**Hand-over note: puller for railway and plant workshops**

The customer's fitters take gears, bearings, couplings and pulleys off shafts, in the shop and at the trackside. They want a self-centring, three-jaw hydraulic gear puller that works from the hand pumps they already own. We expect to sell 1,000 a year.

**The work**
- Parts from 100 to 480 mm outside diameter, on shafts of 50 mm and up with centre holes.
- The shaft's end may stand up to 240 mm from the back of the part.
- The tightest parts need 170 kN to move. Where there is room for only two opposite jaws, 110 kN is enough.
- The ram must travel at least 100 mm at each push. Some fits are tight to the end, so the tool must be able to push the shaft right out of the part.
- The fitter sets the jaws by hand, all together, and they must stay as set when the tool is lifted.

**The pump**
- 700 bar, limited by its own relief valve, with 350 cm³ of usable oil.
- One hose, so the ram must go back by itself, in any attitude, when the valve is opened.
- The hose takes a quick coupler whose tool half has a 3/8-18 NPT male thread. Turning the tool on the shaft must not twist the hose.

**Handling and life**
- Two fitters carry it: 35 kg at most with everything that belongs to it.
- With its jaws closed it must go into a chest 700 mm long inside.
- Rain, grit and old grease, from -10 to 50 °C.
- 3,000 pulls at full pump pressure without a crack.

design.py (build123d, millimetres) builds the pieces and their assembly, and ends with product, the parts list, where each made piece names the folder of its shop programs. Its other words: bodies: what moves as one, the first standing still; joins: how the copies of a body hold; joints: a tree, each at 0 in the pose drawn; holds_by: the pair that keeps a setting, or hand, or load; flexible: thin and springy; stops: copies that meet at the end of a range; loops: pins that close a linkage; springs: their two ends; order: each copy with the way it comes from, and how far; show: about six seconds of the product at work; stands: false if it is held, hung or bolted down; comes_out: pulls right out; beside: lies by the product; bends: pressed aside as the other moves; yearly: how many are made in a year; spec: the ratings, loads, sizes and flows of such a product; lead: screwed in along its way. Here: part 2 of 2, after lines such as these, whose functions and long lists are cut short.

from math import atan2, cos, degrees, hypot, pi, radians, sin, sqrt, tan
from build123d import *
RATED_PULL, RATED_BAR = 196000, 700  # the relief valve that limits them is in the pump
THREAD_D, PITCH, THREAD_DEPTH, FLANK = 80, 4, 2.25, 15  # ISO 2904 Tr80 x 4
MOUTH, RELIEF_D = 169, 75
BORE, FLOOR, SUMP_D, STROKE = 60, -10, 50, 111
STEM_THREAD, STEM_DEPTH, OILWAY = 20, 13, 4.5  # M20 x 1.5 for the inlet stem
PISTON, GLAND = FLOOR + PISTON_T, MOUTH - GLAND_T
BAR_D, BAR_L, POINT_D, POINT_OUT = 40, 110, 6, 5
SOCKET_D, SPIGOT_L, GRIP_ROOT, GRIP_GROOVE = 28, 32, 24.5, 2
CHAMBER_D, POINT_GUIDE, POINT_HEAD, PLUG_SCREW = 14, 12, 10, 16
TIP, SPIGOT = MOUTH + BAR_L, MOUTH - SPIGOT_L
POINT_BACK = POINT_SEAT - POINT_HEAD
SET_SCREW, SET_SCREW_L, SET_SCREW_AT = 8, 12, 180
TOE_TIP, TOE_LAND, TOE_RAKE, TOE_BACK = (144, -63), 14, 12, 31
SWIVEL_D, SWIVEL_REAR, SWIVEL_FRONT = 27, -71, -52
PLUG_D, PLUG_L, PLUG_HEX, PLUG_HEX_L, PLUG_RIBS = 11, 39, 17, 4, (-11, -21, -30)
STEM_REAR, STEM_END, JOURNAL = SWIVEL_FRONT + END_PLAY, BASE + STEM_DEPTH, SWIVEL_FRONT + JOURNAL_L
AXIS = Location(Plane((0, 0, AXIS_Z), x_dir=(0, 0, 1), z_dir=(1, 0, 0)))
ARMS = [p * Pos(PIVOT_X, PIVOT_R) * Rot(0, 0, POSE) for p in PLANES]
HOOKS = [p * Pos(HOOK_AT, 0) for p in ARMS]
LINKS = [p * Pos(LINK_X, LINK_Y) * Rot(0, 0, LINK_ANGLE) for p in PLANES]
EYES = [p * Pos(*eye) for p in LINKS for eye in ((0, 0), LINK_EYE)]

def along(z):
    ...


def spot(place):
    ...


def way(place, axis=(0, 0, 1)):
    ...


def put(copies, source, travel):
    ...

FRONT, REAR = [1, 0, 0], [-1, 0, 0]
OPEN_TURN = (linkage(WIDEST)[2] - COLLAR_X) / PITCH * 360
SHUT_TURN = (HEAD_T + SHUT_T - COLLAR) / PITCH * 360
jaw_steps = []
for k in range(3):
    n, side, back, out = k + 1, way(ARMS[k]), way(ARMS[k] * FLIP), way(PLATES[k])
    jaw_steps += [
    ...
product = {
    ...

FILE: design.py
    "bodies": {
        "frame": ["Cylinder-1", "Crosshead-1"],
        "nut": ["Adjusting nut-1", "Retainer half-1", "Retainer half-2"],
        "collar": ["Collar-1"],
        "ram": ["Ram-1", "Piston guide ring-1", "Piston seal-1", "Piston O-ring-1", "Piston back-up ring-1"],
        "bar": ["Extension bar-1", "Detent ring-1", "Point screw-1"],
        "point": ["Centre point-1"],
        "swivel": ["Swivel body-1", "Swivel nut-1", "Swivel O-ring-1", "Swivel back-up ring-1", "Coupler plug-1", "Dust cap-1"],
        **{f"jaw {n}": [f"{name}-{n}" for name in ("Arm", "Hook", "Hook bolt", "Hook nut", "Stop plate", "Plate screw")] for n in (1, 2, 3)},
        **{f"links {n}": [f"{name}-{2 * n - k}" for name in ("Link", "Link bolt", "Link nut") for k in (0, 1)] for n in (1, 2, 3)},
    },

    # Gland, retainer, stem, swivel nut and both socket screws are also set in threadlocker
    "joins": [["Dust cap-1", "Coupler plug-1", "press"], ["Detent ring-1", "Extension bar-1", "snap"], ["Detent ring-2", "Spacer bar-1", "snap"]],

    "joints": [
        {"name": "nut", "type": "screw", "on": "frame", "moves": "nut", "at": spot(AXIS), "axis": FRONT, "pitch": PITCH, "range": [SHUT_TURN, OPEN_TURN]},
        {"name": "collar", "type": "hinge", "on": "nut", "moves": "collar", "at": spot(AXIS), "axis": FRONT},
        {"name": "ram", "type": "slide", "on": "frame", "moves": "ram", "at": spot(AXIS), "axis": FRONT, "range": [0, STROKE], "holds_by": "load"},
        {"name": "bar", "type": "slide", "on": "ram", "moves": "bar", "at": spot(along(MOUTH)), "axis": FRONT, "range": [0, SPIGOT_L], "comes_out": True, "holds_by": ["Detent ring-1", "Ram-1"]},
        # Nothing but the work stops the point, flush with the bar's face; its spring would let it sink further
        {"name": "point", "type": "slide", "on": "bar", "moves": "point", "at": spot(along(TIP)), "axis": FRONT, "range": [-POINT_OUT, 0], "holds_by": "load"},
        {"name": "swivel", "type": "hinge", "on": "frame", "moves": "swivel", "at": spot(along(JOURNAL)), "axis": FRONT},
        *[{"name": f"jaw {k + 1}", "type": "hinge", "on": "frame", "moves": f"jaw {k + 1}", "at": spot(p), "axis": way(p)} for k, p in enumerate(ARMS)],
        *[{"name": f"links {k + 1}", "type": "hinge", "on": f"jaw {k + 1}", "moves": f"links {k + 1}", "at": spot(p), "axis": way(p)} for k, p in enumerate(LINKS)],
    ],
    "loops": [{"between": [f"links {k + 1}", "collar"], "at": spot(p), "axis": way(p)} for k, p in enumerate(EYES[1::2])],
    "stops": [
        {"joint": "ram", "at": 0, "between": ["Ram-1", "Cylinder-1"]}, {"joint": "ram", "at": STROKE, "between": ["Ram-1", "Gland-1"]},
        {"joint": "bar", "at": 0, "between": ["Extension bar-1", "Ram-1"]}, {"joint": "point", "at": 0, "between": ["Centre point-1", "Extension bar-1"]},
        {"joint": "nut", "at": SHUT_TURN, "between": ["Collar-1", "Cylinder-1"]}, {"joint": "nut", "at": OPEN_TURN, "between": ["Arm-1", "Crosshead-1"]},
    ],
    "bends": [["Detent ring-1", "Ram-1"]],
    "springs": [
        {"copy": "Return spring-1", "from": ["ram", spot(along(PISTON))], "to": ["frame", spot(along(GLAND))]},
        {"copy": "Point spring-1", "from": ["bar", spot(along(SPIGOT + PLUG_SCREW))], "to": ["point", spot(along(POINT_BACK))]},
    ],

    "order": [
        {"put": ["Cylinder-1"]},
        {"group": "piston", "steps": [{"put": ["Ram-1"]}, put("Piston O-ring-1", REAR, 20), put("Piston seal-1", REAR, 20), put("Piston guide ring-1", REAR, 20),
                                      put("Piston back-up ring-1", FRONT, 170)]},
        put("@piston", FRONT, 180), put("Return spring-1", FRONT, 160),
        {"group": "gland", "steps": [{"put": ["Gland-1"]}, put("Gland guide ring-1", FRONT, 15), put("Rod wiper-1", FRONT, 15)]},
        put("@gland", FRONT, 20),
        put("Crosshead-1", REAR, 65), put("Set screw-1", way(AXIS * Rot(0, 0, SET_SCREW_AT), (1, 0, 0)), 25),
        {"group": "adjuster", "steps": [{"put": ["Collar-1"]}, put("Retainer half-1", way(AXIS, (1, 0, 0)), 60), put("Retainer half-2", way(AXIS, (-1, 0, 0)), 60),
                                        put("Adjusting nut-1", FRONT, 20)]},
        {**put("@adjuster", FRONT, 120), "lead": PITCH, "at": spot(AXIS)},
        {"group": "inlet", "steps": [{"put": ["Swivel body-1"]}, put("Swivel back-up ring-1", FRONT, 20), put("Swivel O-ring-1", FRONT, 20),
                                     put("Inlet stem-1", FRONT, 50), put("Swivel nut-1", FRONT, 10), put("Port O-ring-1", FRONT, 25)]},
        put("@inlet", REAR, 25), put("Coupler plug-1", REAR, 15), put("Dust cap-1", REAR, 40),
        *jaw_steps,
        {"group": "bar", "steps": [{"put": ["Extension bar-1"]}, put("Centre point-1", REAR, 145), put("Point spring-1", REAR, 120),
                                   put("Point screw-1", REAR, 20), put("Detent ring-1", REAR, 25)]},
        put("@bar", FRONT, 40),
        {"group": "spacer", "steps": [{"put": ["Spacer bar-1"]}, put("Detent ring-2", REAR, 10)]},
        put("@spacer", FRONT, 50),
    ],
    "show": [{"move": {"nut": 0.8 * OPEN_TURN}, "seconds": 2}, {"move": {"nut": 0.5 * SHUT_TURN}, "seconds": 2},
             {"move": {"ram": STROKE}, "seconds": 2}, {"move": {"ram": 0, "nut": 0}, "seconds": 1}],
    "stands": False,
    "beside": ["Spacer bar-1", "Detent ring-2"],
    "spec": {
        "grams": 29600,
        "mates": [["Swivel body-1", "3/8 NPT"]],
        "loads": [{"in": "Cylinder-1", "bar": RATED_BAR}, *[{"on": f"Hook-{k + 1}", "newtons": RATED_PULL / 3, "way": FRONT, "at": spot(p * Pos(TOE_TIP[0] + 2, TOE_TIP[1] + 10))} for k, p in enumerate(HOOKS)]],
        "work": [{"drive": "ram", "by": "fluid", "out": "ram", "travel": STROKE, "newtons": RATED_PULL, "rated": RATED_BAR / 10 * pi * BORE ** 2 / 4}],
        "flows": [{"of": "hydraulic oil", "bar": RATED_BAR, "in": spot(along(SWIVEL_REAR - PLUG_L + 2)), "out": spot(along(FLOOR - 2)), "bore": OILWAY - 0.5}],
    },
}
